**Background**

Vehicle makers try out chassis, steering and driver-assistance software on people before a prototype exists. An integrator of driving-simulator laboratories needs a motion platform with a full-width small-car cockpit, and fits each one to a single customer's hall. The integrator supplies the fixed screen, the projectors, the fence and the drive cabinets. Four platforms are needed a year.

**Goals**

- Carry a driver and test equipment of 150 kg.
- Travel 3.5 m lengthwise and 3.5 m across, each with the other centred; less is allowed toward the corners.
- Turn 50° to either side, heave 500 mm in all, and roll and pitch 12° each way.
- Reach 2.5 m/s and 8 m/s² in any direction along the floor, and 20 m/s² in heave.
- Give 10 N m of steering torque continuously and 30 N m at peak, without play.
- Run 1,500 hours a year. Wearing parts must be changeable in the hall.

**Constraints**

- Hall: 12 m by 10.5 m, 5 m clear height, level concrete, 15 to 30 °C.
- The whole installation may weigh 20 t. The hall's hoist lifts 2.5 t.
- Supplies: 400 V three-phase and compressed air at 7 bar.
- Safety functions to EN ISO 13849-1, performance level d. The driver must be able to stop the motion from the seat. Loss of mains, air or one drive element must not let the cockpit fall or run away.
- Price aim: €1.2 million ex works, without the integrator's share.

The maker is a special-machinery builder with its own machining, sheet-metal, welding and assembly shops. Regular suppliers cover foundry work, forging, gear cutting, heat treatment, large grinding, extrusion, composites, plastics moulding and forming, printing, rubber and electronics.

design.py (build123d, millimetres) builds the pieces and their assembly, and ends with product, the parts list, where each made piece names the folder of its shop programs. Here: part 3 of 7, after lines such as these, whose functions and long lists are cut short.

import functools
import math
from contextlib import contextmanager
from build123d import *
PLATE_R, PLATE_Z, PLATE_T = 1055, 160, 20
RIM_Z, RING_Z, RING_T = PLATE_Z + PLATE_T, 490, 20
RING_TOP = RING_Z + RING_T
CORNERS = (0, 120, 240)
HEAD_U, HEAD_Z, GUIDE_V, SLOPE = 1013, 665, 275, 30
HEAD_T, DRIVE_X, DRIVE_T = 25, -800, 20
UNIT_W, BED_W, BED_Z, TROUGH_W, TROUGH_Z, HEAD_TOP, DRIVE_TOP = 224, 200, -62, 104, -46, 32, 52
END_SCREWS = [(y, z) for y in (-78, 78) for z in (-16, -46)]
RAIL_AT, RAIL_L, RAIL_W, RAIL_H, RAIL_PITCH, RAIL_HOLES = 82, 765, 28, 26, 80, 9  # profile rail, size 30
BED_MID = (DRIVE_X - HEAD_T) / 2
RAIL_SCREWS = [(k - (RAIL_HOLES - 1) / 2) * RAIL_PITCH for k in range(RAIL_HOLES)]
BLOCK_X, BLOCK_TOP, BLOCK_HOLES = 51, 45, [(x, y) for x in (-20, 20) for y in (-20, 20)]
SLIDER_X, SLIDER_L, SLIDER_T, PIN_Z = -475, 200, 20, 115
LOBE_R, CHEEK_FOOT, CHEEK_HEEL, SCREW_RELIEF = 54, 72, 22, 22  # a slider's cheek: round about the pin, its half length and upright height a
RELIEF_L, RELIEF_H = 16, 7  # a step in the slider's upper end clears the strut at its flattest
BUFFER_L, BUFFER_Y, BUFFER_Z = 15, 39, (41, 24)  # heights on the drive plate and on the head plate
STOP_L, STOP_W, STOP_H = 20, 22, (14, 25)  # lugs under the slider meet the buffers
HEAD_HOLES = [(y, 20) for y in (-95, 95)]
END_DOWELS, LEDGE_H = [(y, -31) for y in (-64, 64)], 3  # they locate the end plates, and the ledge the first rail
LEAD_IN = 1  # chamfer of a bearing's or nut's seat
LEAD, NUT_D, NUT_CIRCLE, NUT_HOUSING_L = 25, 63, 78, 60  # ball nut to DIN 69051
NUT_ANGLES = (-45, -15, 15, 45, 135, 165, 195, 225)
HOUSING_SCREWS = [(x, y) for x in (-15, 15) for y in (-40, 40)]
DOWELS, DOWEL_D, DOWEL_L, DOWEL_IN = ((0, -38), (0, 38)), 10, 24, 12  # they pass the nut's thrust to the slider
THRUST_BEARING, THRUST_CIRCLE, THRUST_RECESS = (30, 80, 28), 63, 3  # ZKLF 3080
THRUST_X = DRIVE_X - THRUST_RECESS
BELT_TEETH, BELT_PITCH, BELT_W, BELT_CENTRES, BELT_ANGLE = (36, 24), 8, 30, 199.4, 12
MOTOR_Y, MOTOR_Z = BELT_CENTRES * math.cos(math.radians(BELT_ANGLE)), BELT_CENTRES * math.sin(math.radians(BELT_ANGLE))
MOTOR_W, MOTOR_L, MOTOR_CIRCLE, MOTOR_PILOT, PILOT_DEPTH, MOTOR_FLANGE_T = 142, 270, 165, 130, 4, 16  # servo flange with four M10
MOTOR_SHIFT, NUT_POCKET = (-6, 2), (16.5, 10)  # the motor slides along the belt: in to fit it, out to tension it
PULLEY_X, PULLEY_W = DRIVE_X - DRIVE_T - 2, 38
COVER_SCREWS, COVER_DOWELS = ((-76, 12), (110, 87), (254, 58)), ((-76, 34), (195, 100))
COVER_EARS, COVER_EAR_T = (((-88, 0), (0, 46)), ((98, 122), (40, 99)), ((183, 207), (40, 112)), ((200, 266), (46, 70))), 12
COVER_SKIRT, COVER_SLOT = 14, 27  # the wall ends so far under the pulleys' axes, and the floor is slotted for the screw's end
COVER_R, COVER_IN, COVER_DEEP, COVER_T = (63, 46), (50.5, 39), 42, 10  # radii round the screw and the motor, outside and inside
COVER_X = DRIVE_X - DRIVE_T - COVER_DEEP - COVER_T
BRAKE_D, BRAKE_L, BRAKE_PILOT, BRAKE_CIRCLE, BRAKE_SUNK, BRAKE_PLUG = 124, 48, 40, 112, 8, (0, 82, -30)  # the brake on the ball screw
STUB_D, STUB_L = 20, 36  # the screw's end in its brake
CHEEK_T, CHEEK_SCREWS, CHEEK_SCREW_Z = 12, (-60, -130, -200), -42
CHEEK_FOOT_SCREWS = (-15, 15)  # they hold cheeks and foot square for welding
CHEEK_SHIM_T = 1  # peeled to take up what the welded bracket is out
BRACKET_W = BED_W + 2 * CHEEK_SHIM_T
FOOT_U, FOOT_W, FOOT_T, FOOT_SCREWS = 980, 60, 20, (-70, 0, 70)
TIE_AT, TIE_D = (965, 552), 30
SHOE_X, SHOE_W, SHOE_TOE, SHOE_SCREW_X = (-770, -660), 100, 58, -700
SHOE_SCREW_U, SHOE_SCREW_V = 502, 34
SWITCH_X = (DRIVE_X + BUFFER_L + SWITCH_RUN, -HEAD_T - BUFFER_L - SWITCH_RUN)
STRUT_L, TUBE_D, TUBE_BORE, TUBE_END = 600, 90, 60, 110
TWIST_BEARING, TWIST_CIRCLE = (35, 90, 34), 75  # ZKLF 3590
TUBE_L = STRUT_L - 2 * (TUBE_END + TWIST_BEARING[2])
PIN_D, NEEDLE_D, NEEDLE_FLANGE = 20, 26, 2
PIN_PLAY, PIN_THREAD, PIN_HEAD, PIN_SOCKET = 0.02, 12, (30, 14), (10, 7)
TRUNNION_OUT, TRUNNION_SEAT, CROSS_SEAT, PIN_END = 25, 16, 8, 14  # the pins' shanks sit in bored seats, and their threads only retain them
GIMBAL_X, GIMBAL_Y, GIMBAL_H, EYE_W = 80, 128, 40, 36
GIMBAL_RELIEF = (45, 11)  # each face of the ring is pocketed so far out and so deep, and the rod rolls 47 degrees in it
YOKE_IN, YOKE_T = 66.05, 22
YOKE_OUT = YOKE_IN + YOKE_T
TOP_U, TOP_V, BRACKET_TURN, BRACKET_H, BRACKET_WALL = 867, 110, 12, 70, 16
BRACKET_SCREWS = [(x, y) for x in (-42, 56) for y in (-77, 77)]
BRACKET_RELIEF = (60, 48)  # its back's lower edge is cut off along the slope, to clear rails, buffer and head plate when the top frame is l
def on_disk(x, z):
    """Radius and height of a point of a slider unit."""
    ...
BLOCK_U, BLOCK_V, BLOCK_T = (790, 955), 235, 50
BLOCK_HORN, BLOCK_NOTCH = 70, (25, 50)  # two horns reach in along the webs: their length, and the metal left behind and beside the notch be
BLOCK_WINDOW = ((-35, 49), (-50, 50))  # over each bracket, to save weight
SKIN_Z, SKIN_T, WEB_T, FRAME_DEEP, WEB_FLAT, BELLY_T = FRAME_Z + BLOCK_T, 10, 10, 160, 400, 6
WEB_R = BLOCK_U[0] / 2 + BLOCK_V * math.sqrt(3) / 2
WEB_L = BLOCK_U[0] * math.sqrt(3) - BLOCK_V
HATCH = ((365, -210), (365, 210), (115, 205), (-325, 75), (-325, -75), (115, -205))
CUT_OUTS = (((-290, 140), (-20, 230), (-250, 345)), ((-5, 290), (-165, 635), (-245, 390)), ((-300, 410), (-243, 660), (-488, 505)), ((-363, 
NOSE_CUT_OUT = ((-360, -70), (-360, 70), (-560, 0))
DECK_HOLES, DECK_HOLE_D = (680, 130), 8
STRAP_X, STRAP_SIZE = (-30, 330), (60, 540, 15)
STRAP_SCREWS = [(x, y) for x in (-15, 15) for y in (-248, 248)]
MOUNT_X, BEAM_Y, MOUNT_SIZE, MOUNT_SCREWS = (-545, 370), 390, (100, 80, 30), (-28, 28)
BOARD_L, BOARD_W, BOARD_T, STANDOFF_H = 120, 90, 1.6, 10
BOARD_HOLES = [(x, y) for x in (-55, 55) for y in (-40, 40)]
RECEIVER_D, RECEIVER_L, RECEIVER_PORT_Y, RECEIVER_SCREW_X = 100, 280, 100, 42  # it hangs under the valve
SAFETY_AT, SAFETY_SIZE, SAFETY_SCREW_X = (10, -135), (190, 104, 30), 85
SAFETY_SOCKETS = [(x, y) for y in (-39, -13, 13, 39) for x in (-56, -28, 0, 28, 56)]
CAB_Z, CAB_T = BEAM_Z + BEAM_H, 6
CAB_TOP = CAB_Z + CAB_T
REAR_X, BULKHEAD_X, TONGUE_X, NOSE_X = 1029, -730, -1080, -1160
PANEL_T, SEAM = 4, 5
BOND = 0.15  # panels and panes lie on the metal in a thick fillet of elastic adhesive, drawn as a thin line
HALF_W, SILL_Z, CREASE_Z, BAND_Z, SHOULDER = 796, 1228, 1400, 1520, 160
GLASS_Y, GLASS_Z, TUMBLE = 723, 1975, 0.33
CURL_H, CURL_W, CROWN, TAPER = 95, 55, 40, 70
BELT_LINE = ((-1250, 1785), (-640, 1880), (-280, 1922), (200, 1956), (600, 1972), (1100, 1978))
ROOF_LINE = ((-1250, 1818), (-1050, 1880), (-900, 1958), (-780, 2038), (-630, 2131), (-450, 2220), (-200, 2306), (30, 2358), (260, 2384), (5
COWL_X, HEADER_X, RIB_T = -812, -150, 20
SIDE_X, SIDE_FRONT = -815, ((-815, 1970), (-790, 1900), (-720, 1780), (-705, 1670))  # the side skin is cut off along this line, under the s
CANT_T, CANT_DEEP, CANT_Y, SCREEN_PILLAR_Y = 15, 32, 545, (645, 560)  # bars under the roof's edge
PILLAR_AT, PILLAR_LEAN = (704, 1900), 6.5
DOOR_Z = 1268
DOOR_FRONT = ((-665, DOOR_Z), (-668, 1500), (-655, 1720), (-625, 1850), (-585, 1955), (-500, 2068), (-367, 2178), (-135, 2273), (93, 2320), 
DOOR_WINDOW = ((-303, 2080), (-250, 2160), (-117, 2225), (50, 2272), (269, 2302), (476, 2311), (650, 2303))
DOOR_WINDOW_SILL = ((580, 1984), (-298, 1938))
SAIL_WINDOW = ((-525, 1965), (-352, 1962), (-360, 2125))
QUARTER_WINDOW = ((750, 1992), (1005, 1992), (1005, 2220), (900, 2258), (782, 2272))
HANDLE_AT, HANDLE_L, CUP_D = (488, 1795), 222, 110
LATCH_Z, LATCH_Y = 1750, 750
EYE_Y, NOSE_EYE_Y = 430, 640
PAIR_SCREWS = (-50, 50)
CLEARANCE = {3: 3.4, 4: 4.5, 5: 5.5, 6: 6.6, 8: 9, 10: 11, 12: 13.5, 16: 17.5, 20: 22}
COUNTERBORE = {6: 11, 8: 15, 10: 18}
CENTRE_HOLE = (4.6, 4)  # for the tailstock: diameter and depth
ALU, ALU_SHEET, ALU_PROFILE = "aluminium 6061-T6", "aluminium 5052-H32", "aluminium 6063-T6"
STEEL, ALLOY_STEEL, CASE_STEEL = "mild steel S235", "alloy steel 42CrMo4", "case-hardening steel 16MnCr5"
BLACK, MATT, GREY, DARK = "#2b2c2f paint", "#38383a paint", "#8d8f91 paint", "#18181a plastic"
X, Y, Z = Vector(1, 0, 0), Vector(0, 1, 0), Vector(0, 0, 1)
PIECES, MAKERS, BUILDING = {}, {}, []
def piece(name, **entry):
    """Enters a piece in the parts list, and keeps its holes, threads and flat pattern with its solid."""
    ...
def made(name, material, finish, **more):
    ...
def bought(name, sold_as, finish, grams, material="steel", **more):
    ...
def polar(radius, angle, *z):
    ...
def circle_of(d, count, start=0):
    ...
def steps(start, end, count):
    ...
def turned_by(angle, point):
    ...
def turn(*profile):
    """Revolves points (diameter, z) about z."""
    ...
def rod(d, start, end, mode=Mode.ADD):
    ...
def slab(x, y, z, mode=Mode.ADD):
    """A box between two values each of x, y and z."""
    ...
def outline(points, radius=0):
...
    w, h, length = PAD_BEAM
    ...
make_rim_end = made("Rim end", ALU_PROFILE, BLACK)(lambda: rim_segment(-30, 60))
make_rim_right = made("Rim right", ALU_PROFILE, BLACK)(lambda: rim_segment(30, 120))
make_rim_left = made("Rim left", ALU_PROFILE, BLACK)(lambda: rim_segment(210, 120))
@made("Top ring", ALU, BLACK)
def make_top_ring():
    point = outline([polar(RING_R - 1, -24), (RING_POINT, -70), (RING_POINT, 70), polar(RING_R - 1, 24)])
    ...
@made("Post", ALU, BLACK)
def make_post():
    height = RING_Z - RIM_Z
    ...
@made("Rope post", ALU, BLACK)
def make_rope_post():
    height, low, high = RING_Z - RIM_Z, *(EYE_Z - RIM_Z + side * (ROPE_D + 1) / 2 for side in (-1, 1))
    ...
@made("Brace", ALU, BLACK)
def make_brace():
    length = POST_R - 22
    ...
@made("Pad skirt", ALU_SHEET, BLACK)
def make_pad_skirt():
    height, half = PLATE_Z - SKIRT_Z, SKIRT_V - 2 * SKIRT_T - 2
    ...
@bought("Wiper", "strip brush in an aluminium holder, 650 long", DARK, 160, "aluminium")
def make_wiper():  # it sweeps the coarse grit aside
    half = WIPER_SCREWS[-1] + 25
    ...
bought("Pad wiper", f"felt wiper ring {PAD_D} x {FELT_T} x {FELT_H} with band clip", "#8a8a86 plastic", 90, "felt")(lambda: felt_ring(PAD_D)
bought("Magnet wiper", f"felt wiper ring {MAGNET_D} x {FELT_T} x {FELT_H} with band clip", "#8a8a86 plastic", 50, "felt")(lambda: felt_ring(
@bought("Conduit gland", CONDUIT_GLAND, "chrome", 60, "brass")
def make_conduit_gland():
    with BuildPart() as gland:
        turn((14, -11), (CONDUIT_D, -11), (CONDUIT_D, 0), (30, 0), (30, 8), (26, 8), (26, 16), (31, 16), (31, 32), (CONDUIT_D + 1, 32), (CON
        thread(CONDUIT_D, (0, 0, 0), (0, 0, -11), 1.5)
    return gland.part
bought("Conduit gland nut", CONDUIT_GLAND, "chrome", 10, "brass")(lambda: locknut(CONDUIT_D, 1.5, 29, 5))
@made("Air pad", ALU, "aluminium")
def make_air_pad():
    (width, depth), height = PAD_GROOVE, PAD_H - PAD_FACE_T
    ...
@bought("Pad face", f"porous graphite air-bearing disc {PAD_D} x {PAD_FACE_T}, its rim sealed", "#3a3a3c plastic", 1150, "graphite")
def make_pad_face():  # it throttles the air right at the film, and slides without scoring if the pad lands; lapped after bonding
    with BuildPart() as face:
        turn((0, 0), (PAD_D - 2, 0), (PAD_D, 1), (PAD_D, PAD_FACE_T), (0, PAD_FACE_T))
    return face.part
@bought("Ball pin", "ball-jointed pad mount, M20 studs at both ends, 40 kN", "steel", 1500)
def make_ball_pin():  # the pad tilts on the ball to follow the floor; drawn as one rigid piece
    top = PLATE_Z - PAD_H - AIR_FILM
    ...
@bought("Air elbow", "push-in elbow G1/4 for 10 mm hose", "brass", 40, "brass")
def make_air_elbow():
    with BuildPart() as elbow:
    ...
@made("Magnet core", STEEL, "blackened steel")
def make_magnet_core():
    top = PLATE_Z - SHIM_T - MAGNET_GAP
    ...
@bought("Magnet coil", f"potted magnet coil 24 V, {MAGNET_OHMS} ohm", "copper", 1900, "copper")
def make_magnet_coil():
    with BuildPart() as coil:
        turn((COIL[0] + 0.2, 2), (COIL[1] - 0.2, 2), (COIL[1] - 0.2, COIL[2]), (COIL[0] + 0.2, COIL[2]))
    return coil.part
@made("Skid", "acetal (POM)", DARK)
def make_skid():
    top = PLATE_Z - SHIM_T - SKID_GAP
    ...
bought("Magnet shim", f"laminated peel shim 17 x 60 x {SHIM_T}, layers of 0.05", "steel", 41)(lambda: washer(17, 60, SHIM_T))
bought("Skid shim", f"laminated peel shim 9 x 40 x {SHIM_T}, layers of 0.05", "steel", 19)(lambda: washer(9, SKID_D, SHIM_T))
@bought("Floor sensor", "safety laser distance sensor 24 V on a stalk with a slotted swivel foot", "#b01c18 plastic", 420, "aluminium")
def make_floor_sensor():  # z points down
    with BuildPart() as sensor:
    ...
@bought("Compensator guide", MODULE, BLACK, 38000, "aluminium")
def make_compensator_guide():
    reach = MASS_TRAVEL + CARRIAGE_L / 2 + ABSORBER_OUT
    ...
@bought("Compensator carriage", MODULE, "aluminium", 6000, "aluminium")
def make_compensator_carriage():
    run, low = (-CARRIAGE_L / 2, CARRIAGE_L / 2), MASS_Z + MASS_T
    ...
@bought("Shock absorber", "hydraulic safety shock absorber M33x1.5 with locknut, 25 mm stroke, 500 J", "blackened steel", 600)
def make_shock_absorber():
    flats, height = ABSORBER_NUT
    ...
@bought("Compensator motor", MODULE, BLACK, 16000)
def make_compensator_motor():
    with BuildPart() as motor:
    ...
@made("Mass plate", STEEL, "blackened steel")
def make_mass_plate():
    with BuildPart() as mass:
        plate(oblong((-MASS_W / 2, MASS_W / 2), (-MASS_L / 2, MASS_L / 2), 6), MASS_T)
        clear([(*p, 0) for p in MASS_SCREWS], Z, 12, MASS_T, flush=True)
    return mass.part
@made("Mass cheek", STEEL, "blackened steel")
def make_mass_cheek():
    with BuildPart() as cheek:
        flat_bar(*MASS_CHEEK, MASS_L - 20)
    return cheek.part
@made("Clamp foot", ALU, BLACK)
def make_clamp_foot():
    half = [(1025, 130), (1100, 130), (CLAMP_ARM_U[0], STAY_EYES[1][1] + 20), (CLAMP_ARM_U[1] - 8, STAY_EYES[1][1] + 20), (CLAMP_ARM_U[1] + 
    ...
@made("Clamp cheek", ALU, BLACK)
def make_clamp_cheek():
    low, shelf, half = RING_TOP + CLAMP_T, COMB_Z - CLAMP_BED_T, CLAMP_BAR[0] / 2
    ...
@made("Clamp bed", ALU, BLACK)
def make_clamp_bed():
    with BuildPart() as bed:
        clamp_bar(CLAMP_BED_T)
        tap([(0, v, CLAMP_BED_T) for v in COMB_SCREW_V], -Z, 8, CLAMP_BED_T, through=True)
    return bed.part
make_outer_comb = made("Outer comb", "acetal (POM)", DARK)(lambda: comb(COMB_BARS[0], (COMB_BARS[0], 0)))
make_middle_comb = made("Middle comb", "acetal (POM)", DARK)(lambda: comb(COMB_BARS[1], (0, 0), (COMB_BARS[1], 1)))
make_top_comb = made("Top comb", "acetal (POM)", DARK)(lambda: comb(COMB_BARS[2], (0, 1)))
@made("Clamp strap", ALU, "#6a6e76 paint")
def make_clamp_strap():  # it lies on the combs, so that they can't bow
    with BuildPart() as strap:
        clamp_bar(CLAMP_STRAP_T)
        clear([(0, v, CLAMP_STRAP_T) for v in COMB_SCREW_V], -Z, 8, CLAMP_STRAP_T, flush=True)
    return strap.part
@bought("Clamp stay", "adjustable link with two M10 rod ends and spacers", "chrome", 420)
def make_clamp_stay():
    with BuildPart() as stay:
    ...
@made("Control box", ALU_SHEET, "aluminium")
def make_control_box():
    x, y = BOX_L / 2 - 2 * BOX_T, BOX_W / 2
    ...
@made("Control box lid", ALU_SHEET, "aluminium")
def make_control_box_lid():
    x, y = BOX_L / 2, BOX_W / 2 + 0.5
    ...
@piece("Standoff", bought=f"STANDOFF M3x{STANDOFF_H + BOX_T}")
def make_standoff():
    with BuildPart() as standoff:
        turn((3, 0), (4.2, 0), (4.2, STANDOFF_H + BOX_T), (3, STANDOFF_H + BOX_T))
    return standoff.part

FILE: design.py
@made("Pad control board", "FR4", "green")
def make_pad_control_board():
    with BuildPart() as board:
        plate(cut_from(oblong((-BOARD_L / 2, BOARD_L / 2), (-BOARD_W / 2, BOARD_W / 2)), *[disc(3.2, p) for p in BOARD_HOLES]), BOARD_T)
    return board.part


@bought("Air valve", "normally open valve manifold 24 V with filter, pressure switch and four G1/4 outlets, G1/2 inlet", "aluminium", 1600, "aluminium")
def make_air_valve():
    with BuildPart() as valve:
        slab((-25, 25), (-62, 62), (0, 10))
        slab((-25, 25), (-40, 40), (10, 55))
        for y in (-25, 0, 25):
            rod(18, (0, y, 55), (0, y, 80))
        rod(18, (-25, 0, 37), (-45, 0, 37))
        clear([(0, y, 10) for y in PAIR_SCREWS], -Z, 6, 10)
    return valve.part


@bought("Air receiver", "air receiver 2 L, 11 bar, with a check valve in its inlet and two G1/2 push-in ports", "aluminium", 1900, "aluminium")
def make_air_receiver():  # it keeps the pads up for 2 s after the supply fails
    r, low = RECEIVER_D / 2, -RECEIVER_D / 2 - 5
    with BuildPart() as receiver:
        rod(RECEIVER_D, (0, -RECEIVER_L / 2, low), (0, RECEIVER_L / 2, low))
        fillet(receiver.edges().filter_by(GeomType.CIRCLE), r / 2)
        slab((-RECEIVER_SCREW_X - 10, RECEIVER_SCREW_X + 10), (-20, 20), (-25, 0))
        for y in (-RECEIVER_PORT_Y, RECEIVER_PORT_Y):
            rod(26, (0, y, low), (0, y, PLATE_T + 15))
        tap([(*p, 0) for p in RECEIVER_SCREWS], -Z, 8, 18)
    return receiver.part


@bought("Safety module", "two-channel safety module 24 V, IP67, with twenty M12 sockets for inputs, encoders and 2 A outputs, and safe fieldbus", "#c9a21a plastic", 800, "PBT")
def make_safety_module():
    length, width, height = SAFETY_SIZE
    with BuildPart() as module:
        extrude(oblong((-length / 2, length / 2), (-width / 2, width / 2), 6), amount=10)
        slab((20 - length / 2, length / 2 - 20), (-width / 2, width / 2), (10, height))
        for p in SAFETY_SOCKETS:
            rod(15, (*p, height), (*p, height + 25))
        clear([(*p, 10) for p in SAFETY_SCREWS], -Z, 6, 10)
    return module.part


# ---------------------------------------------------------------- slider unit
def at_x(x, points):
    return [(x, *p) for p in points]


@made("Guide bed", ALU, BLACK)
def make_guide_bed():
    run = (DRIVE_X, -HEAD_T)
    with BuildPart() as bed:
        slab(run, (-BED_W / 2, BED_W / 2), (BED_Z, 0))
        slab(run, (-TROUGH_W / 2, TROUGH_W / 2), (TROUGH_Z, 0), Mode.SUBTRACT)
        slab(run, (TROUGH_W / 2, RAIL_AT - RAIL_W / 2), (0, LEDGE_H))
        tap([(BED_MID + x, y, 0) for x in RAIL_SCREWS for y in (-RAIL_AT, RAIL_AT)], -Z, 8, 18)
        clear([(SHOE_SCREW_X, y, TROUGH_Z) for y in (-SHOE_SCREW_V, SHOE_SCREW_V)], -Z, 8, TROUGH_Z - BED_Z, sunk=9)
        for x, inward in zip(run, (X, -X)):
            tap(at_x(x, END_SCREWS), inward, 10, 24)
            dowel_holes(at_x(x, END_DOWELS), inward, DOWEL_D, DOWEL_IN + 2)
        for side in (-1, 1):
            tap([(x, side * BED_W / 2, CHEEK_SCREW_Z) for x in CHEEK_SCREWS], -side * Y, 10, 20)
        tap([(x, -BED_W / 2, -10) for x in SWITCH_X], Y, 5, 10)
    return bed.part


DRIVE_BUFFERS, HEAD_BUFFERS = ([(y, z) for y in (-BUFFER_Y, BUFFER_Y)] for z in BUFFER_Z)


@made("Head plate", ALU, BLACK)
def make_head_plate():
    with BuildPart() as head:
        extrude(Plane.YZ * oblong((-UNIT_W / 2, UNIT_W / 2), (BED_Z, HEAD_TOP), 3), amount=-HEAD_T)
        drill([(-HEAD_T, 0, 0)], X, 44, HEAD_T, kind="bore", counterbore=(52, 18), countersink=52 + 2 * LEAD_IN)
        clear(at_x(0, END_SCREWS), -X, 10, HEAD_T, sunk=11)
        tap(at_x(-HEAD_T, HEAD_BUFFERS + HEAD_HOLES), X, 6, HEAD_T, through=True)
        drill(at_x(0, END_DOWELS), -X, DOWEL_D, HEAD_T, kind="bore")
    return head.part


MOTOR_SCREWS = [(MOTOR_Y + y, MOTOR_Z + z) for y, z in circle_of(MOTOR_CIRCLE, 4, 45)]


@made("Drive plate", ALU, BLACK)
def make_drive_plate():
    half, seat, back = UNIT_W / 2, MOTOR_W / 2 + 6, DRIVE_X - DRIVE_T
    face = outline([(-half, BED_Z, 3), (half + 12, BED_Z), (MOTOR_Y + seat, MOTOR_Z - seat), (MOTOR_Y + seat, MOTOR_Z + seat), (half + 4, MOTOR_Z + seat), (70, DRIVE_TOP, 14), (-half, DRIVE_TOP, 3)], 8)
    with BuildPart() as drive:
        extrude(Plane.YZ.offset(back) * face, amount=DRIVE_T)
        front, axis = Plane.YZ.offset(DRIVE_X), (MOTOR_Y, MOTOR_Z)
        extrude(front * slot(MOTOR_PILOT + 0.2, MOTOR_SHIFT, axis, BELT_ANGLE), amount=PILOT_DEPTH, dir=-X, mode=Mode.SUBTRACT)
        ways = [slot(72, MOTOR_SHIFT, axis, BELT_ANGLE), *[slot(CLEARANCE[10], MOTOR_SHIFT, p, BELT_ANGLE) for p in MOTOR_SCREWS]]  # the motor comes out with its pulley on
        extrude([front * way for way in ways], amount=DRIVE_T, dir=-X, mode=Mode.SUBTRACT)
        pockets = [slot(NUT_POCKET[0], (MOTOR_SHIFT[0] - 2, MOTOR_SHIFT[1] + 2), p, BELT_ANGLE) for p in MOTOR_SCREWS]  # they keep the nuts from turning
        extrude([Plane.YZ.offset(back) * pocket for pocket in pockets], amount=NUT_POCKET[1], dir=X, mode=Mode.SUBTRACT)
        drill([(DRIVE_X, 0, 0)], -X, 50, DRIVE_T, kind="bore", counterbore=(THRUST_BEARING[1], THRUST_RECESS), countersink=THRUST_BEARING[1] + LEAD_IN)
        clear(at_x(back, END_SCREWS), X, 10, DRIVE_T, sunk=11)
        tap(at_x(THRUST_X, THRUST_SCREWS), -X, 6, DRIVE_T - THRUST_RECESS, through=True)
        tap(at_x(DRIVE_X, DRIVE_BUFFERS), -X, 6, DRIVE_T, through=True)
        drill(at_x(back, END_DOWELS), X, DOWEL_D, DRIVE_T, kind="bore")
        drill(at_x(back, COVER_DOWELS), X, DOWEL_D, DRIVE_T, kind="bore")
        tap(at_x(back, COVER_SCREWS), X, 6, DRIVE_T, through=True)
    return drive.part


RAIL_GUIDE = "profile rail guide size 30 with sealed blocks"


def rail_section(play=0.0):
    w = RAIL_W / 2
    half = [(w, -play), (w, 8), (w - 4, 11), (w - 4, 15), (w, 18), (w, RAIL_H - 3), (w - 3, RAIL_H + play)]
    return outline([(y + play, z) for y, z in half] + [(-y - play, z) for y, z in half[::-1]])


@bought("Rail", RAIL_GUIDE, "steel", 3400)
def make_rail():
    with BuildPart() as rail:
        extrude(Plane.YZ * rail_section(), amount=RAIL_L / 2, both=True)
        drill([(x, 0, RAIL_H) for x in RAIL_SCREWS], -Z, CLEARANCE[8], RAIL_H, counterbore=(14, 12))
    return rail.part


@bought("Rail block", RAIL_GUIDE, "blackened steel", 880)
def make_rail_block():
    with BuildPart() as block:
        slab((-35, 35), (-30, 30), (6, BLOCK_TOP))
        slab((-49, 49), (-29, 29), (6.5, BLOCK_TOP - 1))
        extrude(Plane.YZ * rail_section(0.04), amount=50, both=True, mode=Mode.SUBTRACT)
        tap([(*p, BLOCK_TOP) for p in BLOCK_HOLES], -Z, 8, 11)
    return block.part


BALL_SCREW = "ball screw 40 x 25 with preloaded flanged nut and machined ends"
PULLEY_END = PULLEY_X - PULLEY_W
NUT_SCREWS = [polar(NUT_CIRCLE / 2, a) for a in NUT_ANGLES]


@bought("Ball screw", BALL_SCREW, "chrome", 7400)
def make_ball_screw():  # along z, which is the unit's x; its thread and balls are left off
    seat, end = THRUST_X + THRUST_BEARING[2], COVER_X - STUB_L
    with BuildPart() as screw:
        turn((0, end), (STUB_D - 2, end), (STUB_D, end + 1), (STUB_D, PULLEY_END), (22, PULLEY_END), (22, PULLEY_X), (30, PULLEY_X), (30, seat), (40, seat), (40, -HEAD_T - 2), (31, -HEAD_T - 2), (31, 2 - HEAD_T), (25, 2 - HEAD_T), (25, -3), (23, -2), (0, -2))
        slab((-3, 3), (0, 12.8), (PULLEY_END + 3, PULLEY_X - 3))
        slab((-3, 3), (0, STUB_D / 2 + 1.8), (end + 3, COVER_X - 3))
        thread(30, (0, 0, PULLEY_X), (0, 0, THRUST_X + 2), 1.5)
    return screw.part


@bought("Ball nut", BALL_SCREW, "steel", 1900)
def make_ball_nut():
    with BuildPart() as nut:
        turn((40.1, -75), (NUT_D - 2, -75), (NUT_D - 0.04, -74), (NUT_D - 0.04, 0), (93, 0), (93, 14), (40.1, 14))
        for side in (-1, 1):
            slab((-50, 50), sorted((side * 35, side * 50)), (0, 14), Mode.SUBTRACT)
        clear([(*p, 14) for p in NUT_SCREWS], -Z, 8, 14)
    return nut.part


@made("Nut housing", ALU, BLACK)
def make_nut_housing():
    half = NUT_HOUSING_L / 2
    with BuildPart() as housing:
        extrude(Plane.YZ * outline([(-49, -42, 12), (49, -42, 12), (49, BLOCK_TOP), (-49, BLOCK_TOP)]), amount=half, both=True)
        drill([(half, 0, 0)], -X, NUT_D, NUT_HOUSING_L, kind="bore", countersink=NUT_D + 2 * LEAD_IN)
        tap(at_x(half, NUT_SCREWS), -X, 8, 18)
        tap([(*p, BLOCK_TOP) for p in HOUSING_SCREWS], -Z, 8, 16)
        dowel_holes([(*p, BLOCK_TOP) for p in DOWELS], -Z, DOWEL_D, DOWEL_IN + 2)
    return housing.part


SLIDER_TOP = BLOCK_TOP + SLIDER_T
BLOCKS = [(x, y) for x in (-BLOCK_X, BLOCK_X) for y in (-RAIL_AT, RAIL_AT)]
BLOCK_SCREWS = [(x + dx, y + dy) for x, y in BLOCKS for dx, dy in BLOCK_HOLES]


def slider_cheek():
    """A round lobe about the pin, with flanks that run down to the heels at a tangent."""
    heel = SLIDER_TOP + CHEEK_HEEL
    reach = Vector(CHEEK_FOOT, heel - PIN_Z)
    x, z = polar(LOBE_R, math.degrees(math.atan2(reach.Y, reach.X) + math.acos(LOBE_R / reach.length)))
    foot = [(-x, PIN_Z + z), (-CHEEK_FOOT, heel), (-CHEEK_FOOT, SLIDER_TOP), (CHEEK_FOOT, SLIDER_TOP), (CHEEK_FOOT, heel), (x, PIN_Z + z)]
    return Face(Wire([*map(Edge.make_line, foot, foot[1:]), Edge.make_three_point_arc(foot[-1], (0, PIN_Z + LOBE_R), foot[0])]))


@made("Slider", ALU, BLACK)
def make_slider():
    with BuildPart() as slider:
        extrude(Pos(0, 0, BLOCK_TOP) * oblong((-SLIDER_L / 2, SLIDER_L / 2), (-UNIT_W / 2, UNIT_W / 2), 4), amount=SLIDER_T)
        slab((SLIDER_L / 2 - RELIEF_L, SLIDER_L / 2), (-UNIT_W / 2, UNIT_W / 2), (SLIDER_TOP - RELIEF_H, SLIDER_TOP), Mode.SUBTRACT)
        lug = oblong((-STOP_L / 2, STOP_L / 2), (-STOP_W / 2, STOP_W / 2), 2)
        for end, height in zip((-1, 1), STOP_H):
            extrude([Pos(end * (SLIDER_L - STOP_L) / 2, y, BLOCK_TOP) * lug for y in (-BUFFER_Y, BUFFER_Y)], amount=height, dir=-Z)
        for y in (-YOKE_OUT, YOKE_IN):
            extrude(across(y) * slider_cheek(), amount=YOKE_T, dir=Y)
        for x, y in BLOCK_SCREWS:
            if abs(y) < RAIL_AT:
                rod(SCREW_RELIEF, (x, y, SLIDER_TOP), (x, y, PIN_Z + LOBE_R), Mode.SUBTRACT)
        clear([(*p, BLOCK_TOP) for p in BLOCK_SCREWS + HOUSING_SCREWS], Z, 8, SLIDER_T)
        spot_face([(*p, SLIDER_TOP) for p in HOUSING_SCREWS], -Z, COUNTERBORE[8], 9)
        drill([(*p, SLIDER_TOP) for p in DOWELS], -Z, DOWEL_D, SLIDER_T, kind="bore")
        drill([(0, YOKE_OUT, PIN_Z)], -Y, NEEDLE_D, 2 * YOKE_OUT, kind="bore")
    return slider.part


LEG_MOTOR = "servo motor 400 V, 142 mm flange, 28 N m rated, 90 N m peak, 5600 rpm, with 36 N m spring brake and absolute encoder"
bought("Leg motor", LEG_MOTOR, "#1d1d1f paint", 19000)(lambda: servo_case(MOTOR_W, MOTOR_L, MOTOR_CIRCLE, MOTOR_PILOT, 32, 10, MOTOR_FLANGE_T, (-18, -6, 6, 18)))
bought("Leg motor shaft", LEG_MOTOR, "steel", 1100)(lambda: servo_shaft(32, 58, 10))
PULLEY_D = [teeth * BELT_PITCH / math.pi - 1.4 for teeth in BELT_TEETH]


def pulley(d, bore, key, flanged):  # its teeth are left off
    edge = (PULLEY_W - BELT_W) / 2 - 1
    flanges = [(d + 8, 0), (d + 8, edge), (d, edge), (d, PULLEY_W - edge), (d + 8, PULLEY_W - edge), (d + 8, PULLEY_W)]
    with BuildPart() as wheel:
        turn((0, 0), *(flanges if flanged else [(d, 0), (d, PULLEY_W)]), (0, PULLEY_W))
        keyway(bore, key, (0, PULLEY_W))
        if flanged:
            tap([(0, d / 2, PULLEY_W / 2)], -Y, 6, (d - bore) / 2, through=True)
    return wheel.part


bought("Screw pulley", "toothed pulley 8M, 36 teeth, 30 wide, without flanges, bore 22 S7 with keyway", "steel", 1650)(lambda: pulley(PULLEY_D[0], 21.96, 6, flanged=False))
bought("Motor pulley", "toothed pulley 8M, 24 teeth, 30 wide, flanged, bore 32 H7 with keyway and M6 hole", "steel", 600)(lambda: pulley(PULLEY_D[1], 32, 10, flanged=True))
KEY_TOP, SET_SCREW_L = 19, 6  # the set screw ends 1.5 under the tips of the belt's teeth
piece("Set screw with thread lock", bought=f"ISO4026 M6x{SET_SCREW_L}", finish="blackened steel")(lambda: set_screw(6, SET_SCREW_L))


def belt_loop(big, small):
    """The outline at these radii round the screw and the motor, in the unit's y and z."""
    a = math.degrees(math.acos((big - small) / BELT_CENTRES))
    p, q = polar(big, a), Vector(BELT_CENTRES, 0) + Vector(polar(small, a))
    edges = [Edge.make_three_point_arc(p, (-big, 0), (p[0], -p[1])), Edge.make_line((p[0], -p[1]), (q.X, -q.Y)), Edge.make_three_point_arc((q.X, -q.Y), (BELT_CENTRES + small, 0), q), Edge.make_line(q, p)]
    return Rot(0, 0, BELT_ANGLE) * Face(Wire(edges))


@bought("Toothed belt", "toothed belt 640 8M 30, carbon cord", "black rubber", 110, "rubber")
def make_toothed_belt():
    back, inside = (belt_loop(*[d / 2 + extra for d in PULLEY_D]) for extra in (3, 0))
    with BuildPart() as belt:
        extrude(Plane.YZ.offset(PULLEY_X - PULLEY_W / 2) * cut_from(back, inside), amount=BELT_W / 2, both=True)
    return belt.part


BRAKE_SCREWS = circle_of(BRAKE_CIRCLE, 4, 45 + BELT_ANGLE)


def cover_rim():
    """The cover's outline with its ears, blended in."""
    rim = belt_loop(*COVER_R).fuse(*[oblong(*ear, 11) for ear in COVER_EARS]).clean().face()
    return Face(rim.outer_wire().offset_2d(7).offset_2d(-7))


@made("Belt cover", ALU, BLACK)
def make_belt_cover():  # it carries the screw's brake: two dowels centre it and take the torque. It is open below, and lifts off the pulleys
    face, ears = Plane.YZ.offset(DRIVE_X - DRIVE_T), DRIVE_X - DRIVE_T - COVER_EAR_T
    with BuildPart() as cover:
        extrude(face * belt_loop(*COVER_R), amount=COVER_DEEP + COVER_T, dir=-X)
        extrude(face * cover_rim(), amount=COVER_EAR_T, dir=-X)
        room = [oblong((-COVER_IN[0], BELT_CENTRES + COVER_IN[1]), (-100, 0)), oblong((-100, BELT_CENTRES + 100), (-100, -COVER_SKIRT))]
        extrude([face * belt_loop(*COVER_IN), *[face * Rot(0, 0, BELT_ANGLE) * f for f in room]], amount=COVER_DEEP, dir=-X, mode=Mode.SUBTRACT)
        extrude(face * slot(COVER_SLOT, (0, 100), angle=BELT_ANGLE - 90), amount=COVER_DEEP + COVER_T, dir=-X, mode=Mode.SUBTRACT)
        drill([(COVER_X, 0, 0)], X, BRAKE_PILOT, COVER_T, kind="bore", countersink=BRAKE_PILOT + LEAD_IN)
        tap(at_x(COVER_X, BRAKE_SCREWS), X, 6, COVER_T + 2)
        clear(at_x(ears, COVER_SCREWS), X, 6, COVER_EAR_T)
        drill(at_x(ears, COVER_DOWELS), X, DOWEL_D, COVER_EAR_T, kind="bore")
    return cover.part


SCREW_BRAKE = "spring-applied safety brake 24 V, 30 W, 60 N m, 4000 rpm, with a ring encoder on its keyed hub"


@bought("Screw brake", SCREW_BRAKE, "blackened steel", 3100)
def make_screw_brake():
    x, y, z = BRAKE_PLUG
    with BuildPart() as brake:
        turn((0, -BRAKE_L), (BRAKE_D - 2, -BRAKE_L), (BRAKE_D, 1 - BRAKE_L), (BRAKE_D, 0), (BRAKE_PILOT - 0.04, 0), (BRAKE_PILOT - 0.04, 4), (0, 4))
        rod(34.1, (0, 0, 4), (0, 0, -STUB_L - 2), Mode.SUBTRACT)
        rod(96.1, (0, 0, -5.95), (0, 0, -12.05), Mode.SUBTRACT)
        rod(15, (x, BRAKE_D / 2 - 2, z), (x, y, z))
        clear([(*p, -BRAKE_L) for p in BRAKE_SCREWS], Z, 6, BRAKE_L, sunk=BRAKE_SUNK)
    return brake.part


@bought("Screw brake hub", SCREW_BRAKE, "steel", 350)
def make_screw_brake_hub():
    with BuildPart() as hub:
        turn((0, -STUB_L), (34, -STUB_L), (34, -12), (96, -12), (96, -6), (34, -6), (34, 0), (0, 0))
        keyway(STUB_D, 6, (-STUB_L, 0))
    return hub.part


@bought("Buffer", "elastomer end stop 20 x 15 with M6 stud", "black rubber", 14, "rubber")
def make_buffer():
    with BuildPart() as buffer:
        turn((0, 0), (20, 0), (20, BUFFER_L - 2), (16, BUFFER_L), (0, BUFFER_L))
        stud(6, (0, 0, 0), (0, 0, -9))
    return buffer.part


@bought("Limit switch", "inductive safety limit switch 24 V, flat case", "#c9a21a plastic", 25, "PBT")
def make_limit_switch():
    with BuildPart() as switch:
        slab((-15, 15), (-10, 0), (-10, 14))
        clear([(0, -10, 0)], Y, 5, 10)
    return switch.part


@made("Guide cheek", ALU, BLACK)
def make_guide_cheek():
    far = CHEEK_SCREWS[-1] - 110
    corner = HEAD_U + (RING_TOP - on_disk(0, BED_Z)[1]) / math.tan(math.radians(SLOPE)) - BED_Z * math.sin(math.radians(SLOPE))
    face = outline([on_disk(-HEAD_T - 1, -22), on_disk(-HEAD_T - 1, BED_Z), (FOOT_U + FOOT_W / 2 + 2, RING_TOP), (corner, RING_TOP), on_disk(far, BED_Z), on_disk(far, -22)])
    with BuildPart() as cheek:
        plate(face, CHEEK_T, across(CHEEK_T / 2))
        clear([(u, -CHEEK_T / 2, z) for u, z in (on_disk(x, CHEEK_SCREW_Z) for x in CHEEK_SCREWS)], Y, 10, CHEEK_T)
        clear([(FOOT_U + u, -CHEEK_T / 2, RING_TOP + FOOT_T / 2) for u in CHEEK_FOOT_SCREWS], Y, 6, CHEEK_T)
    return cheek.part


@bought("Cheek shim", f"laminated peel shim 170 x 30 x {CHEEK_SHIM_T}, layers of 0.05", "steel", 38)
def make_cheek_shim():
    strip = oblong((CHEEK_SCREWS[-1] - 15, CHEEK_SCREWS[0] + 15), (CHEEK_SCREW_Z - 15, CHEEK_SCREW_Z + 15))
    with BuildPart() as leaf:
        plate(cut_from(strip, *[disc(CLEARANCE[10], (x, CHEEK_SCREW_Z)) for x in CHEEK_SCREWS]), CHEEK_SHIM_T, across(CHEEK_SHIM_T / 2))
    return leaf.part


@made("Guide foot", ALU, BLACK)
def make_guide_foot():
    with BuildPart() as foot:
        plate(oblong((-FOOT_W / 2, FOOT_W / 2), (-BRACKET_W / 2, BRACKET_W / 2)), FOOT_T)
        clear([(0, v, FOOT_T) for v in FOOT_SCREWS], -Z, 10, FOOT_T)
        for side in (-1, 1):
            tap([(u, side * BRACKET_W / 2, FOOT_T / 2) for u in CHEEK_FOOT_SCREWS], -side * Y, 6, 16)
    return foot.part


TIE_L = 2 * GUIDE_V - BRACKET_W - 2 * CHEEK_T

@made("Guide tie", ALU, "aluminium")
def make_guide_tie():
    BUILDING[-1].update(section={"type": "round", "d": TIE_D}, length=TIE_L)
    with BuildPart() as tie:
        rod(TIE_D, (0, 0, 0), (TIE_L, 0, 0))
    return tie.part


@made("Guide shoe", ALU, BLACK)
def make_guide_shoe():
    low, high = (on_disk(x, BED_Z) for x in SHOE_X)
    face = outline([(low[0], RIM_Z), (high[0] + SHOE_TOE, RIM_Z), (high[0] + SHOE_TOE, RIM_Z + 20), (high[0], RIM_Z + 20, 12), high, low])
    u, z = on_disk(SHOE_SCREW_X, BED_Z)
    with BuildPart() as shoe:
        extrude(across(0) * face, amount=SHOE_W / 2 - 2, both=True)
        clear([(SHOE_SCREW_U, v, RIM_Z + 20) for v in (-SHOE_SCREW_V, SHOE_SCREW_V)], -Z, 10, 20)
        tap([(u, v, z) for v in (-SHOE_SCREW_V, SHOE_SCREW_V)], (polar(1, SLOPE)[1], 0, -polar(1, SLOPE)[0]), 8, 20)
    return shoe.part


# ---------------------------------------------------------------- strut
@made("Strut tube", ALU, BLACK)
def make_strut_tube():
    with BuildPart() as tube:
        turn((TUBE_BORE, 0), (TUBE_D, 0), (TUBE_D, TUBE_L), (TUBE_BORE, TUBE_L))
        tap([(*p, 0) for p in TWIST_SCREWS], Z, 8, 20)
        tap([(*p, TUBE_L) for p in TWIST_SCREWS], -Z, 8, 20)
    return tube.part


@made("Pivot rod", ALLOY_STEEL, "blackened steel")
def make_pivot_rod():  # the eye lies at the origin, its pin along x
    seat, nut = TWIST_BEARING[0], TUBE_END + TWIST_BEARING[2]
    with BuildPart() as pivot:
        turn((0, -24), (36, -24), (48, -18), (48, 12), (32, 28), (32, TUBE_END - 20), (44, TUBE_END - 8), (44, TUBE_END), (seat, TUBE_END), (seat, nut + 16.5), (seat - 3, nut + 18), (CENTRE_HOLE[0], nut + 18), (0, nut + 18 - CENTRE_HOLE[1]))
        thread(seat, (0, 0, nut + 18), (0, 0, nut - 2), 1.5)
        for side in (-1, 1):
            slab(sorted((side * EYE_W / 2, side * 30)), (-30, 30), (-30, 40), Mode.SUBTRACT)
        drill([(EYE_W / 2, 0, 0)], -X, NEEDLE_D, EYE_W, kind="bore")
    return pivot.part


@made("Gimbal ring", ALLOY_STEEL, "blackened steel")
def make_gimbal_ring():
    x, y, inside, wall = GIMBAL_X / 2, GIMBAL_Y / 2, EYE_W / 2 + NEEDLE_FLANGE + 0.05, TRUNNION_SEAT + PIN_END
    with BuildPart() as ring:
        extrude(cut_from(oblong((-x, x), (-y, y), 14), oblong((-inside, inside), (wall - y, y - wall), 7)), amount=GIMBAL_H / 2, both=True)
        for side in (-1, 1):
            relief = Pos(0, 0, side * GIMBAL_H / 2) * oblong((-inside, inside), (-GIMBAL_RELIEF[0], GIMBAL_RELIEF[0]), 7)
            extrude(relief, amount=GIMBAL_RELIEF[1], dir=-side * Z, mode=Mode.SUBTRACT)
        pin_seat((-x, 0, 0), X, x + inside + CROSS_SEAT)
        tap([(x, 0, 0)], -X, PIN_THREAD, x - inside - CROSS_SEAT, through=True)
        for side in (-1, 1):
            pin_seat((0, side * y, 0), -side * Y, TRUNNION_SEAT)
            tap([(0, side * (y - TRUNNION_SEAT), 0)], -side * Y, PIN_THREAD, PIN_END, through=True)
    return ring.part


def pin_seat(mouth, along, depth):
    """A bored seat with a flat floor for a pin's shank."""
    lead = PIN_D + LEAD_IN
    sink([(0, 0), (lead, 0), (PIN_D, LEAD_IN / 2), (PIN_D, depth), (0, depth)], [mouth], along, kind="seat", d=PIN_D, depth=depth, through=False, countersink=lead)


def gimbal_pin(shank):
    """Its shank is the needles' raceway: case-hardened to 60 HRC and ground."""
    d, (head, high), (key, deep), neck, tip = PIN_D - PIN_PLAY, PIN_HEAD, PIN_SOCKET, PIN_THREAD - 2.5, -shank - PIN_END
    relief = [(PIN_THREAD, -shank - 3.5), (neck, -shank - 1.2), (neck, -shank)]
    with BuildPart() as pin:
        turn((0, tip), (PIN_THREAD - 2, tip), (PIN_THREAD, tip + 1), *relief, (d - 1, -shank), (d, 0.5 - shank), (d, 0), (head, 0), (head, high - 2), (head - 4, high), (0, high))
        thread(PIN_THREAD, (0, 0, tip), (0, 0, -shank - 1.5))
        dowel_holes([(0, 0, high)], -Z, key, deep + 1, kind="drill")
        with BuildSketch(Plane.XY.offset(high)):
            RegularPolygon(key / 2 + 0.05, 6, major_radius=False)
        extrude(amount=-deep, mode=Mode.SUBTRACT)
    return pin.part


CROSS_PIN_X = -GIMBAL_X / 2 - 0.5
TRUNNION_L, CROSS_PIN_L = TRUNNION_OUT + TRUNNION_SEAT, EYE_W / 2 + NEEDLE_FLANGE + 0.05 + CROSS_SEAT - CROSS_PIN_X
make_trunnion_pin = made("Trunnion pin", CASE_STEEL, "steel")(lambda: gimbal_pin(TRUNNION_L))  # both go in with thread lock
make_cross_pin = made("Cross pin", CASE_STEEL, "steel")(lambda: gimbal_pin(CROSS_PIN_L))


@made("Head bracket", ALU, BLACK)
def make_head_bracket():
    back, low, roof = 74, -40, BRACKET_H - BRACKET_WALL
    side = outline([(-58, BRACKET_H), (-58, BRACKET_H - 30, 10), (-28, low, 16), (back - BRACKET_RELIEF[0], low), (back, low + BRACKET_RELIEF[1]), (back, BRACKET_H)])
    with BuildPart() as bracket:
        extrude(across(0) * side, amount=YOKE_OUT, both=True)
        extrude(Pos(0, 0, low) * oblong((-90, back - BRACKET_WALL), (-YOKE_IN, YOKE_IN), 11), amount=roof - low, mode=Mode.SUBTRACT)
        extrude(Plane.YZ * oblong((12 - YOKE_IN, YOKE_IN - 12), (low + BRACKET_RELIEF[1] + 5, roof - 6), 11), amount=back, mode=Mode.SUBTRACT)
        tap([(*p, BRACKET_H) for p in BRACKET_SCREWS], -Z, 12, 24)
        drill([(0, YOKE_OUT, 0)], -Y, NEEDLE_D, 2 * YOKE_OUT, kind="bore")
    return bracket.part


# ---------------------------------------------------------------- top frame
CORNER_SCREWS = [(TOP_U + u, side * TOP_V + v) for side in (-1, 1) for u, v in (turned_by(-side * BRACKET_TURN, p) for p in BRACKET_SCREWS)]


@made("Corner block", ALU, BLACK)
def make_corner_block():
    along_web = lambda back, inward: (BLOCK_U[0] - back, BLOCK_V + back / math.sqrt(3) - inward)
    behind, beside = BLOCK_NOTCH
    half = [(BLOCK_U[1], BLOCK_V), along_web(0, 0), along_web(BLOCK_HORN, 0), along_web(BLOCK_HORN, beside), (*along_web(behind, beside), 15)]
    windows = [Pos(TOP_U, side * TOP_V) * Rot(0, 0, -side * BRACKET_TURN) * oblong(*BLOCK_WINDOW, 15) for side in (-1, 1)]
    with BuildPart() as block:
        plate(cut_from(outline(half + [(u, -v, *r) for u, v, *r in half[::-1]]), *windows), BLOCK_T)
        clear([(*p, BLOCK_T) for p in CORNER_SCREWS], -Z, 12, BLOCK_T)
    return block.part


@made("Frame deck", ALU_SHEET, MATT)
def make_frame_deck():
    v = BLOCK_V + 2
    neck = 2 * (WEB_R + WEB_T + 2) - v * math.sqrt(3)
    edge = [p[:2] for p in thrice([(neck, -v), (BLOCK_U[1] + 2, -v), (BLOCK_U[1] + 2, v), (neck, v)], 0)]
    windows = [HATCH, NOSE_CUT_OUT, *CUT_OUTS, *[[(x, -y) for x, y in corners] for corners in CUT_OUTS]]
    holes = [disc(21, p[:2]) for p in thrice(CORNER_SCREWS, 0)] + [disc(DECK_HOLE_D, p[:2]) for p in thrice(either_side(DECK_HOLES), 0)]
    with BuildPart() as deck:
        plate(cut_from(outline(edge, 5), *[outline(w, 12) for w in windows], *holes), SKIN_T)
    return deck.part


@made("Frame web", ALU_SHEET, MATT)
def make_frame_web():
    half = [(WEB_L / 2, 0), (WEB_L / 2, -BLOCK_T), (WEB_FLAT / 2, -FRAME_DEEP)]
    with BuildPart() as web:
        plate(outline(half + [(-v, z) for v, z in half[::-1]]), WEB_T, Plane.YZ.offset(WEB_R))
    return web.part


@made("Frame belly", ALU_SHEET, MATT)
def make_frame_belly():  # each flap runs up between two webs and ends on a corner block's underside
    u, v = turned_by(60, (WEB_R, -WEB_FLAT / 2))
    rise, bend = math.atan2(FRAME_DEEP - BLOCK_T, BLOCK_U[0] - u), 2 * BELLY_T
    reach = (FRAME_DEEP - BLOCK_T - BELLY_T - bend * (1 - math.cos(rise))) / math.sin(rise)
    root, narrows = (bend + BELLY_T) * math.sin(rise) / math.sqrt(3), reach * math.cos(rise) / math.sqrt(3)
    half = v - root
    leaf = outline([(0, 0), (2 * half, 0), (2 * half - narrows, reach), (narrows, reach)])
    flaps = [flange(turned_by(a, (u, half)), turned_by(a, (u, -half)), math.degrees(rise), leaf) for a in CORNERS]
    flat = outline([p[:2] for p in thrice([(u - 7, -v - 7 / math.sqrt(3)), (u, -half), (u, half), (u - 7, v + 7 / math.sqrt(3))], 0)])
    with BuildPart() as belly:
        folded(cut_from(flat, outline(HATCH, 12)), BELLY_T, bend, flaps)
        drill([(x + dx, y, BELLY_T) for x in STRAP_X for dx, y in STRAP_SCREWS], -Z, CLINCH_HOLE[6], BELLY_T, kind="bore")
    return belly.part


@made("Frame strap", ALU, MATT)
def make_frame_strap():
    width, length, thickness = STRAP_SIZE
    with BuildPart() as strap:
        plate(oblong((-width / 2, width / 2), (-length / 2, length / 2), 5), thickness)
        clear([(*p, thickness) for p in STRAP_SCREWS], -Z, 6, thickness)
    return strap.part


RIBS = (((372, -215), (372, 215)), ((115, 213), (-325, 83)), ((-325, -83), (115, -213)))
RIB_L = 420


@made("Frame rib", ALU_SHEET, MATT)
def make_frame_rib():
    with BuildPart() as rib:
        plate(oblong((-RIB_L / 2, RIB_L / 2), (BELLY_T - FRAME_DEEP, 0)), WEB_T, across(WEB_T / 2))
    return rib.part


@made("Cockpit mount", ALU, BLACK)
def make_cockpit_mount():
    length, width, height = MOUNT_SIZE
    with BuildPart() as mount:
        plate(oblong((-length / 2, length / 2), (-width / 2, width / 2), 6), height)
        tap([(x, 0, height) for x in MOUNT_SCREWS], -Z, 12, height, through=True)
    return mount.part


# ---------------------------------------------------------------- cockpit
def along_line(table, x):
    """Height of a smooth line through the table's points."""
    k = min(max(sum(p[0] <= x for p in table) - 1, 0), len(table) - 2)
    slope = lambda i: (lambda a, b: (b[1] - a[1]) / (b[0] - a[0]))(table[max(i - 1, 0)], table[min(i + 1, len(table) - 1)])
    (x0, z0), (x1, z1) = table[k : k + 2]
    t, h = (x - x0) / (x1 - x0), x1 - x0
    return (1 + 2 * t) * (1 - t) ** 2 * z0 + t * (1 - t) ** 2 * h * slope(k) + t * t * (3 - 2 * t) * z1 + t * t * (t - 1) * h * slope(k + 1)


def levels(x):
    """Where the side's section changes: crease, flat band, shoulder, belt line, roof rail, roof line."""
    belt, roof = along_line(BELT_LINE, x), along_line(ROOF_LINE, x)
    return CREASE_Z, BAND_Z, belt - SHOULDER, belt, roof - CURL_H * math.tanh(0.8 * (roof - belt) / CURL_H), roof

def half_width(x, z):
    """Half the cockpit's width inside its side panels."""
    crease, band, shoulder, belt, rail, roof = levels(x)
    glass = lambda h: GLASS_Y - TUMBLE * (h - GLASS_Z)
    if z < crease:
        y = HALF_W - 8 - 0.24 * (crease - z)
    elif z < shoulder:
        y = HALF_W - 8 * (max(band - z, 0) / (band - crease)) ** 2
    elif z < belt:
        y = HALF_W - (HALF_W - glass(belt)) * ((z - shoulder) / SHOULDER) ** 2
    else:
        s = max(z - rail, 0) / (roof - rail)
        y = glass(z) - CURL_W * (roof - rail) / CURL_H * (s**3 if s < 1 else 3 * s - 2)
    return y - TAPER * (min(x, 0) / NOSE_X) ** 2


def roof_edge(x):
    return half_width(x, along_line(ROOF_LINE, x))


def roof_height(x, y):
    """Height of the underside of the roof and the windscreen."""
    return along_line(ROOF_LINE, x) - PANEL_T + CROWN * (1 - (y / roof_edge(x)) ** 2)


def curve(points):
    return Edge.make_line(*points) if len(points) == 2 else Edge.make_spline([Vector(p) for p in points], parameters=list(range(len(points))))


def closed(*runs):
    """A wire through runs of points, each a smooth curve, with straight lines between them."""
    edges = []
    for run, following in zip(runs, runs[1:] + runs[:1]):
        if len(run) > 1:
            edges.append(curve(run))
        if (Vector(run[-1]) - Vector(following[0])).length > 1e-6:
            edges.append(Edge.make_line(run[-1], following[0]))
    return Wire(edges)


def side_runs(x, out=0.0):
    """The side's section at x, so far outside its inner face: runs of points from under the sill to past the roof line."""
    marks = [SILL_Z - 25, *levels(x)]
    marks.append(marks[-1] + 12)

    def point(z):
        slopes = [(half_width(x, z + d) - half_width(x, z)) / d for d in (-0.01, 0.01)]
        normals = [Vector(0, 1, -s).normalized() for s in slopes]
        normal = (normals[0] + normals[1]).normalized()
        lengthwise = (half_width(x + 1, z) - half_width(x - 1, z)) / 2 * normal.Y
        return Vector(x, half_width(x, z), z) + normal * out * math.hypot(1, lengthwise) / normal.dot(normals[0])

    return [[point(z) for z in steps(low, high, count)] for low, high, count in zip(marks, marks[1:], (1, 4, 1, 6, 1, 6, 1))]


STATIONS = steps(SIDE_FRONT[0][0] - 40, REAR_X + 41, 29)


@functools.cache
def side_sheet():
    """The right side as it is formed, before it is trimmed."""
    return Solid.make_loft([closed(*side_runs(x), *[run[::-1] for run in side_runs(x, PANEL_T)[::-1]]) for x in STATIONS])


def pillar_x(z):
    return PILLAR_AT[0] + (z - PILLAR_AT[1]) * math.tan(math.radians(PILLAR_LEAN))


def flat_face(*runs):
    face = Face(closed(*[[Vector(p) for p in run] for run in runs]))
    return face if face.normal_at().Z > 0 else -face


def softened(face, radius):
    return face.fillet_2d(radius, face.vertices())


def smooth(points):
    """Points at even steps on a smooth line through the given ones."""
    line = Edge.make_spline([Vector(p) for p in points])
    return [line @ t for t in steps(0, 1, 2 * len(points))]


def door_edge(grow=0.0):
    """The door's outline in x and z, grown by the seam for its opening."""
    line = Edge.make_spline([Vector(p) for p in DOOR_FRONT])
    front = [line @ t + Z.cross(line % t) * grow for t in steps(0, 1, 30)]
    front[0], front[-1] = Vector(front[0].X, DOOR_Z - grow), Vector(pillar_x(front[-1].Y) + grow, front[-1].Y)
    return softened(flat_face(front, [(pillar_x(CREASE_Z) + grow, CREASE_Z)], [(595 + grow, DOOR_Z - grow)]), 12 + grow)


def side_outline():
    roof = [(x, along_line(ROOF_LINE, x)) for x in steps(SIDE_X, REAR_X - BOND, 30)]
    face = flat_face(roof, [(REAR_X - BOND, SILL_Z)], [(-400, SILL_Z)], [(-430, 1300)], [(-600, SIDE_FRONT[-1][1])], *[[p] for p in SIDE_FRONT[::-1]])
    return cut_from(face, door_edge(SEAM), outline(QUARTER_WINDOW, 14))


def door_outline():
    window = softened(flat_face(smooth(DOOR_WINDOW), *[[p] for p in DOOR_WINDOW_SILL]), 18)
    return cut_from(door_edge(), window, outline(SAIL_WINDOW, 12), disc(CUP_D, HANDLE_AT))


def handed(hand):
    """Leaves the piece being built on the right (1), or mirrors it to the left (-1)."""
    if hand < 0:
        add(BuildPart._get_context().part.mirror(Plane.XZ), mode=Mode.REPLACE)


def side_panel(face, hand):
    BUILDING[-1].update(trim=face, hand=hand)
    with BuildPart() as panel:
        add(side_sheet())
        extrude(across(400) * face, amount=500, dir=Y, mode=Mode.INTERSECT)
        handed(hand)
    return panel.part


make_right_side = made("Right side", "ABS", MATT)(lambda: side_panel(side_outline(), 1))
make_left_side = made("Left side", "ABS", MATT)(lambda: side_panel(side_outline(), -1))
make_right_door = made("Right door", "ABS", MATT)(lambda: side_panel(door_outline(), 1))
make_left_door = made("Left door", "ABS", MATT)(lambda: side_panel(door_outline(), -1))


def roof_run(x, out=0.0, past=30):
    """The roof's section at x, so far above its underside."""

    def point(y):
        slopes = [(roof_height(x + dx, y + dy) - roof_height(x - dx, y - dy)) / 2 for dx, dy in ((1, 0), (0, 1))]
        return Vector(x, y, roof_height(x, y) + out * math.hypot(1, *slopes))

    return [point(y) for y in steps(-roof_edge(x) - past, roof_edge(x) + past, 8)]


def chord(start, end):
    """The plane that lies on the roof line from one x to another."""
    a, b = (Vector(x, 0, along_line(ROOF_LINE, x)) for x in (start, end))
    return Plane(a, x_dir=b - a, z_dir=(b - a).cross(Y))


ROOF_SPAN, SCREEN_SPAN = (HEADER_X + 1, REAR_X), (COWL_X - 6, HEADER_X - 1)
HOOP = Plane((pillar_x(CAB_TOP), 0, CAB_TOP), x_dir=Y, z_dir=(polar(1, -PILLAR_LEAN)[0], 0, polar(1, -PILLAR_LEAN)[1]))
HOOP_TOP = (roof_height(pillar_x(2385), EYE_Y + 18) - 1 - CAB_TOP) / HOOP.y_dir.Z
ROOF_EYES = [HOOP.from_local_coords((y, HOOP_TOP)) for y in (-EYE_Y, EYE_Y)]


def roof_panel(span, plane, holes=()):
    """A part of the roof surface, lying on the plane along whose normal it is formed and trimmed."""
    local = plane.location.inverse()
    edge = [plane.to_local_coords(Vector(x, roof_edge(x) - 2, roof_height(x, roof_edge(x)))) for x in steps(*span, 12)]
    face = flat_face([(p.X, p.Y) for p in edge], [(p.X, -p.Y) for p in edge[::-1]])
    face = cut_from(face, *holes) if holes else face
    stations = steps(span[0] - 60, span[1] + 60, 16)
    BUILDING[-1].update(trim=face, stations=stations, plane=plane)
    with BuildPart() as panel:
        add(local * Solid.make_loft([closed(roof_run(x), roof_run(x, PANEL_T)[::-1]) for x in stations]))
        extrude(Pos(0, 0, -100) * face, amount=2600, dir=Z, mode=Mode.INTERSECT)
    return panel.part


make_roof = made("Roof", "ABS", MATT)(lambda: roof_panel(ROOF_SPAN, Plane.XY, [disc(38, (p.X, p.Y)) for p in ROOF_EYES]))
make_windscreen = made("Windscreen", "acrylic", "clear")(lambda: roof_panel(SCREEN_SPAN, chord(*SCREEN_SPAN)))


def rib_face(plane, low, inset=0.0):
    """The cockpit's inside on a plane across it, from height low up to the roof; the rib is RIB_T thick about the plane."""
    spot = lambda h, side=0: plane.from_local_coords((0, h, side * RIB_T / 2))

    def height(level, side=0):
        h = 0.0
        for _ in range(25):
            h += (level(spot(h, side).X) - spot(h, side).Z) * plane.y_dir.Z
        return h

    width = lambda h: min(half_width(spot(h, s).X, spot(h, s).Z) for s in (-1, 0, 1)) - BOND - inset
    top = lambda y: min(height(lambda x: roof_height(x, y), s) for s in (-1, 0, 1)) - BOND - inset
    corner = top(roof_edge(spot(top(0)).X)) - 8
    marks = [low, *[h for h in (height(lambda x: levels(x)[k]) for k in range(5)) if low + 5 < h < corner - 5], corner]
    right = [[(width(h), h) for h in steps(a, b, 6)] for a, b in zip(marks, marks[1:])]
    arch = [(y, top(y)) for y in steps(width(corner) - 25, 25 - width(corner), 8)]
    return flat_face(*right, arch, *[[(-y, h) for y, h in run[::-1]] for run in right[::-1]])


def rib_plane(x):
    """The plane square to the roof line at x."""
    run = Vector(2, 0, along_line(ROOF_LINE, x + 1) - along_line(ROOF_LINE, x - 1))
    return Plane((x, 0, along_line(ROOF_LINE, x)), x_dir=Y, z_dir=run)


@made("Pillar hoop", ALU_SHEET, BLACK)
def make_pillar_hoop():
    foot = RIB_T / 2 * math.tan(math.radians(PILLAR_LEAN))
    belt = (along_line(BELT_LINE, pillar_x(GLASS_Z)) - CAB_TOP) / HOOP.y_dir.Z
    opening = outline([(-690, -10), (690, -10), (720, 250, 200), (720, 620, 200), (560, 1060, 120), (0, 1125, 2000), (-560, 1060, 120), (-720, 620, 200), (-720, 250, 200)])
    reliefs = [disc(26, (y, belt - 5)) for y in (-GLASS_Y, GLASS_Y)] + [oblong((y - 18, y + 18), (HOOP_TOP, HOOP_TOP + 50)) for y in (-EYE_Y, EYE_Y)]
    latch = (LATCH_Z - CAB_TOP) / HOOP.y_dir.Z
    with BuildPart() as hoop:
        plate(cut_from(rib_face(HOOP, foot), opening, *reliefs), RIB_T, Plane.XY.offset(-RIB_T / 2))
        tap([(y, HOOP_TOP, 0) for y in (-EYE_Y, EYE_Y)], -Y, 12, 24)
        tap([(y, latch, -RIB_T / 2) for y in (-LATCH_Y, LATCH_Y)], Z, 10, RIB_T, through=True)
    return hoop.part


@made("Header rib", ALU_SHEET, BLACK)
def make_header_rib():
    with BuildPart() as rib:
        plate(cut_from(rib_face(rib_plane(HEADER_X), -45), outline([(-480, -46), (480, -46), (300, -18, 900), (-300, -18, 900)])), RIB_T, Plane.XY.offset(-RIB_T / 2))
        tap([(0, 2, RIB_T / 2)], -Z, 8, RIB_T, through=True)
    return rib.part


COWL_DEEP = -55


@made("Cowl rib", ALU_SHEET, BLACK)
def make_cowl_rib():
    with BuildPart() as rib:
        plate(rib_face(rib_plane(COWL_X), COWL_DEEP), RIB_T, Plane.XY.offset(-RIB_T / 2))
    return rib.part


def skin_height(x, y):
    """Height of the underside of the roof, or of the side where it curls in to the roof."""
    *_, low, high = levels(x)
    for _ in range(30):
        middle = (low + high) / 2
        low, high = (middle, high) if half_width(x, middle) > y else (low, middle)
    return min(low, roof_height(x, min(y, roof_edge(x))))


def cant_bar(plane, front, rear, gap=1):
    """A bar on edge that follows the skin from one rib's face to the next."""
    faces = (-CANT_T / 2, CANT_T / 2)
    spot = lambda u, z, t: plane.from_local_coords((u, z, t))

    def end(rib, side, z):
        lengths = [(side * RIB_T / 2 - (spot(0, z, t) - rib.origin).dot(rib.z_dir)) / plane.x_dir.dot(rib.z_dir) for t in faces]
        return (max if side > 0 else min)(lengths), z

    low, high = BAND_Z, 2500
    between = outline([end(front, 1, low), end(rear, -1, low), end(rear, -1, high), end(front, 1, high)])
    span = [end(rib, side, rib.origin.Z if rib is not HOOP else high)[0] for rib, side in ((front, 1), (rear, -1))]
    top = [(u, min(skin_height(spot(u, 0, t).X, spot(u, 0, t).Y) for t in faces) - gap) for u in steps(span[0] - 40, span[1] + 60, 20)]
    with BuildPart() as bar:
        plate((flat_face(top, [(u, z - CANT_DEEP) for u, z in top[::-1]]) & between).face(), CANT_T, Plane.XY.offset(-CANT_T / 2))
    return bar.part


def cant_planes(hand):
    """The upright planes of the screen pillar and of the roof rail."""
    runs = (((COWL_X, SCREEN_PILLAR_Y[0]), (HEADER_X, SCREEN_PILLAR_Y[1])), ((HEADER_X, CANT_Y), (PILLAR_AT[0], CANT_Y)))
    ends = [[Vector(x, hand * y) for x, y in run] for run in runs]
    return [Plane(start, x_dir=end - start, z_dir=(end - start).cross(Z)) for start, end in ends]


make_screen_pillar = made("Screen pillar", ALU_SHEET, BLACK)(lambda: cant_bar(cant_planes(1)[0], rib_plane(COWL_X), rib_plane(HEADER_X), 0.2))
make_roof_rail = made("Roof rail", ALU_SHEET, BLACK)(lambda: cant_bar(cant_planes(1)[1], rib_plane(HEADER_X), HOOP))

NOSE_ROOT = BULKHEAD_X - CAB_T
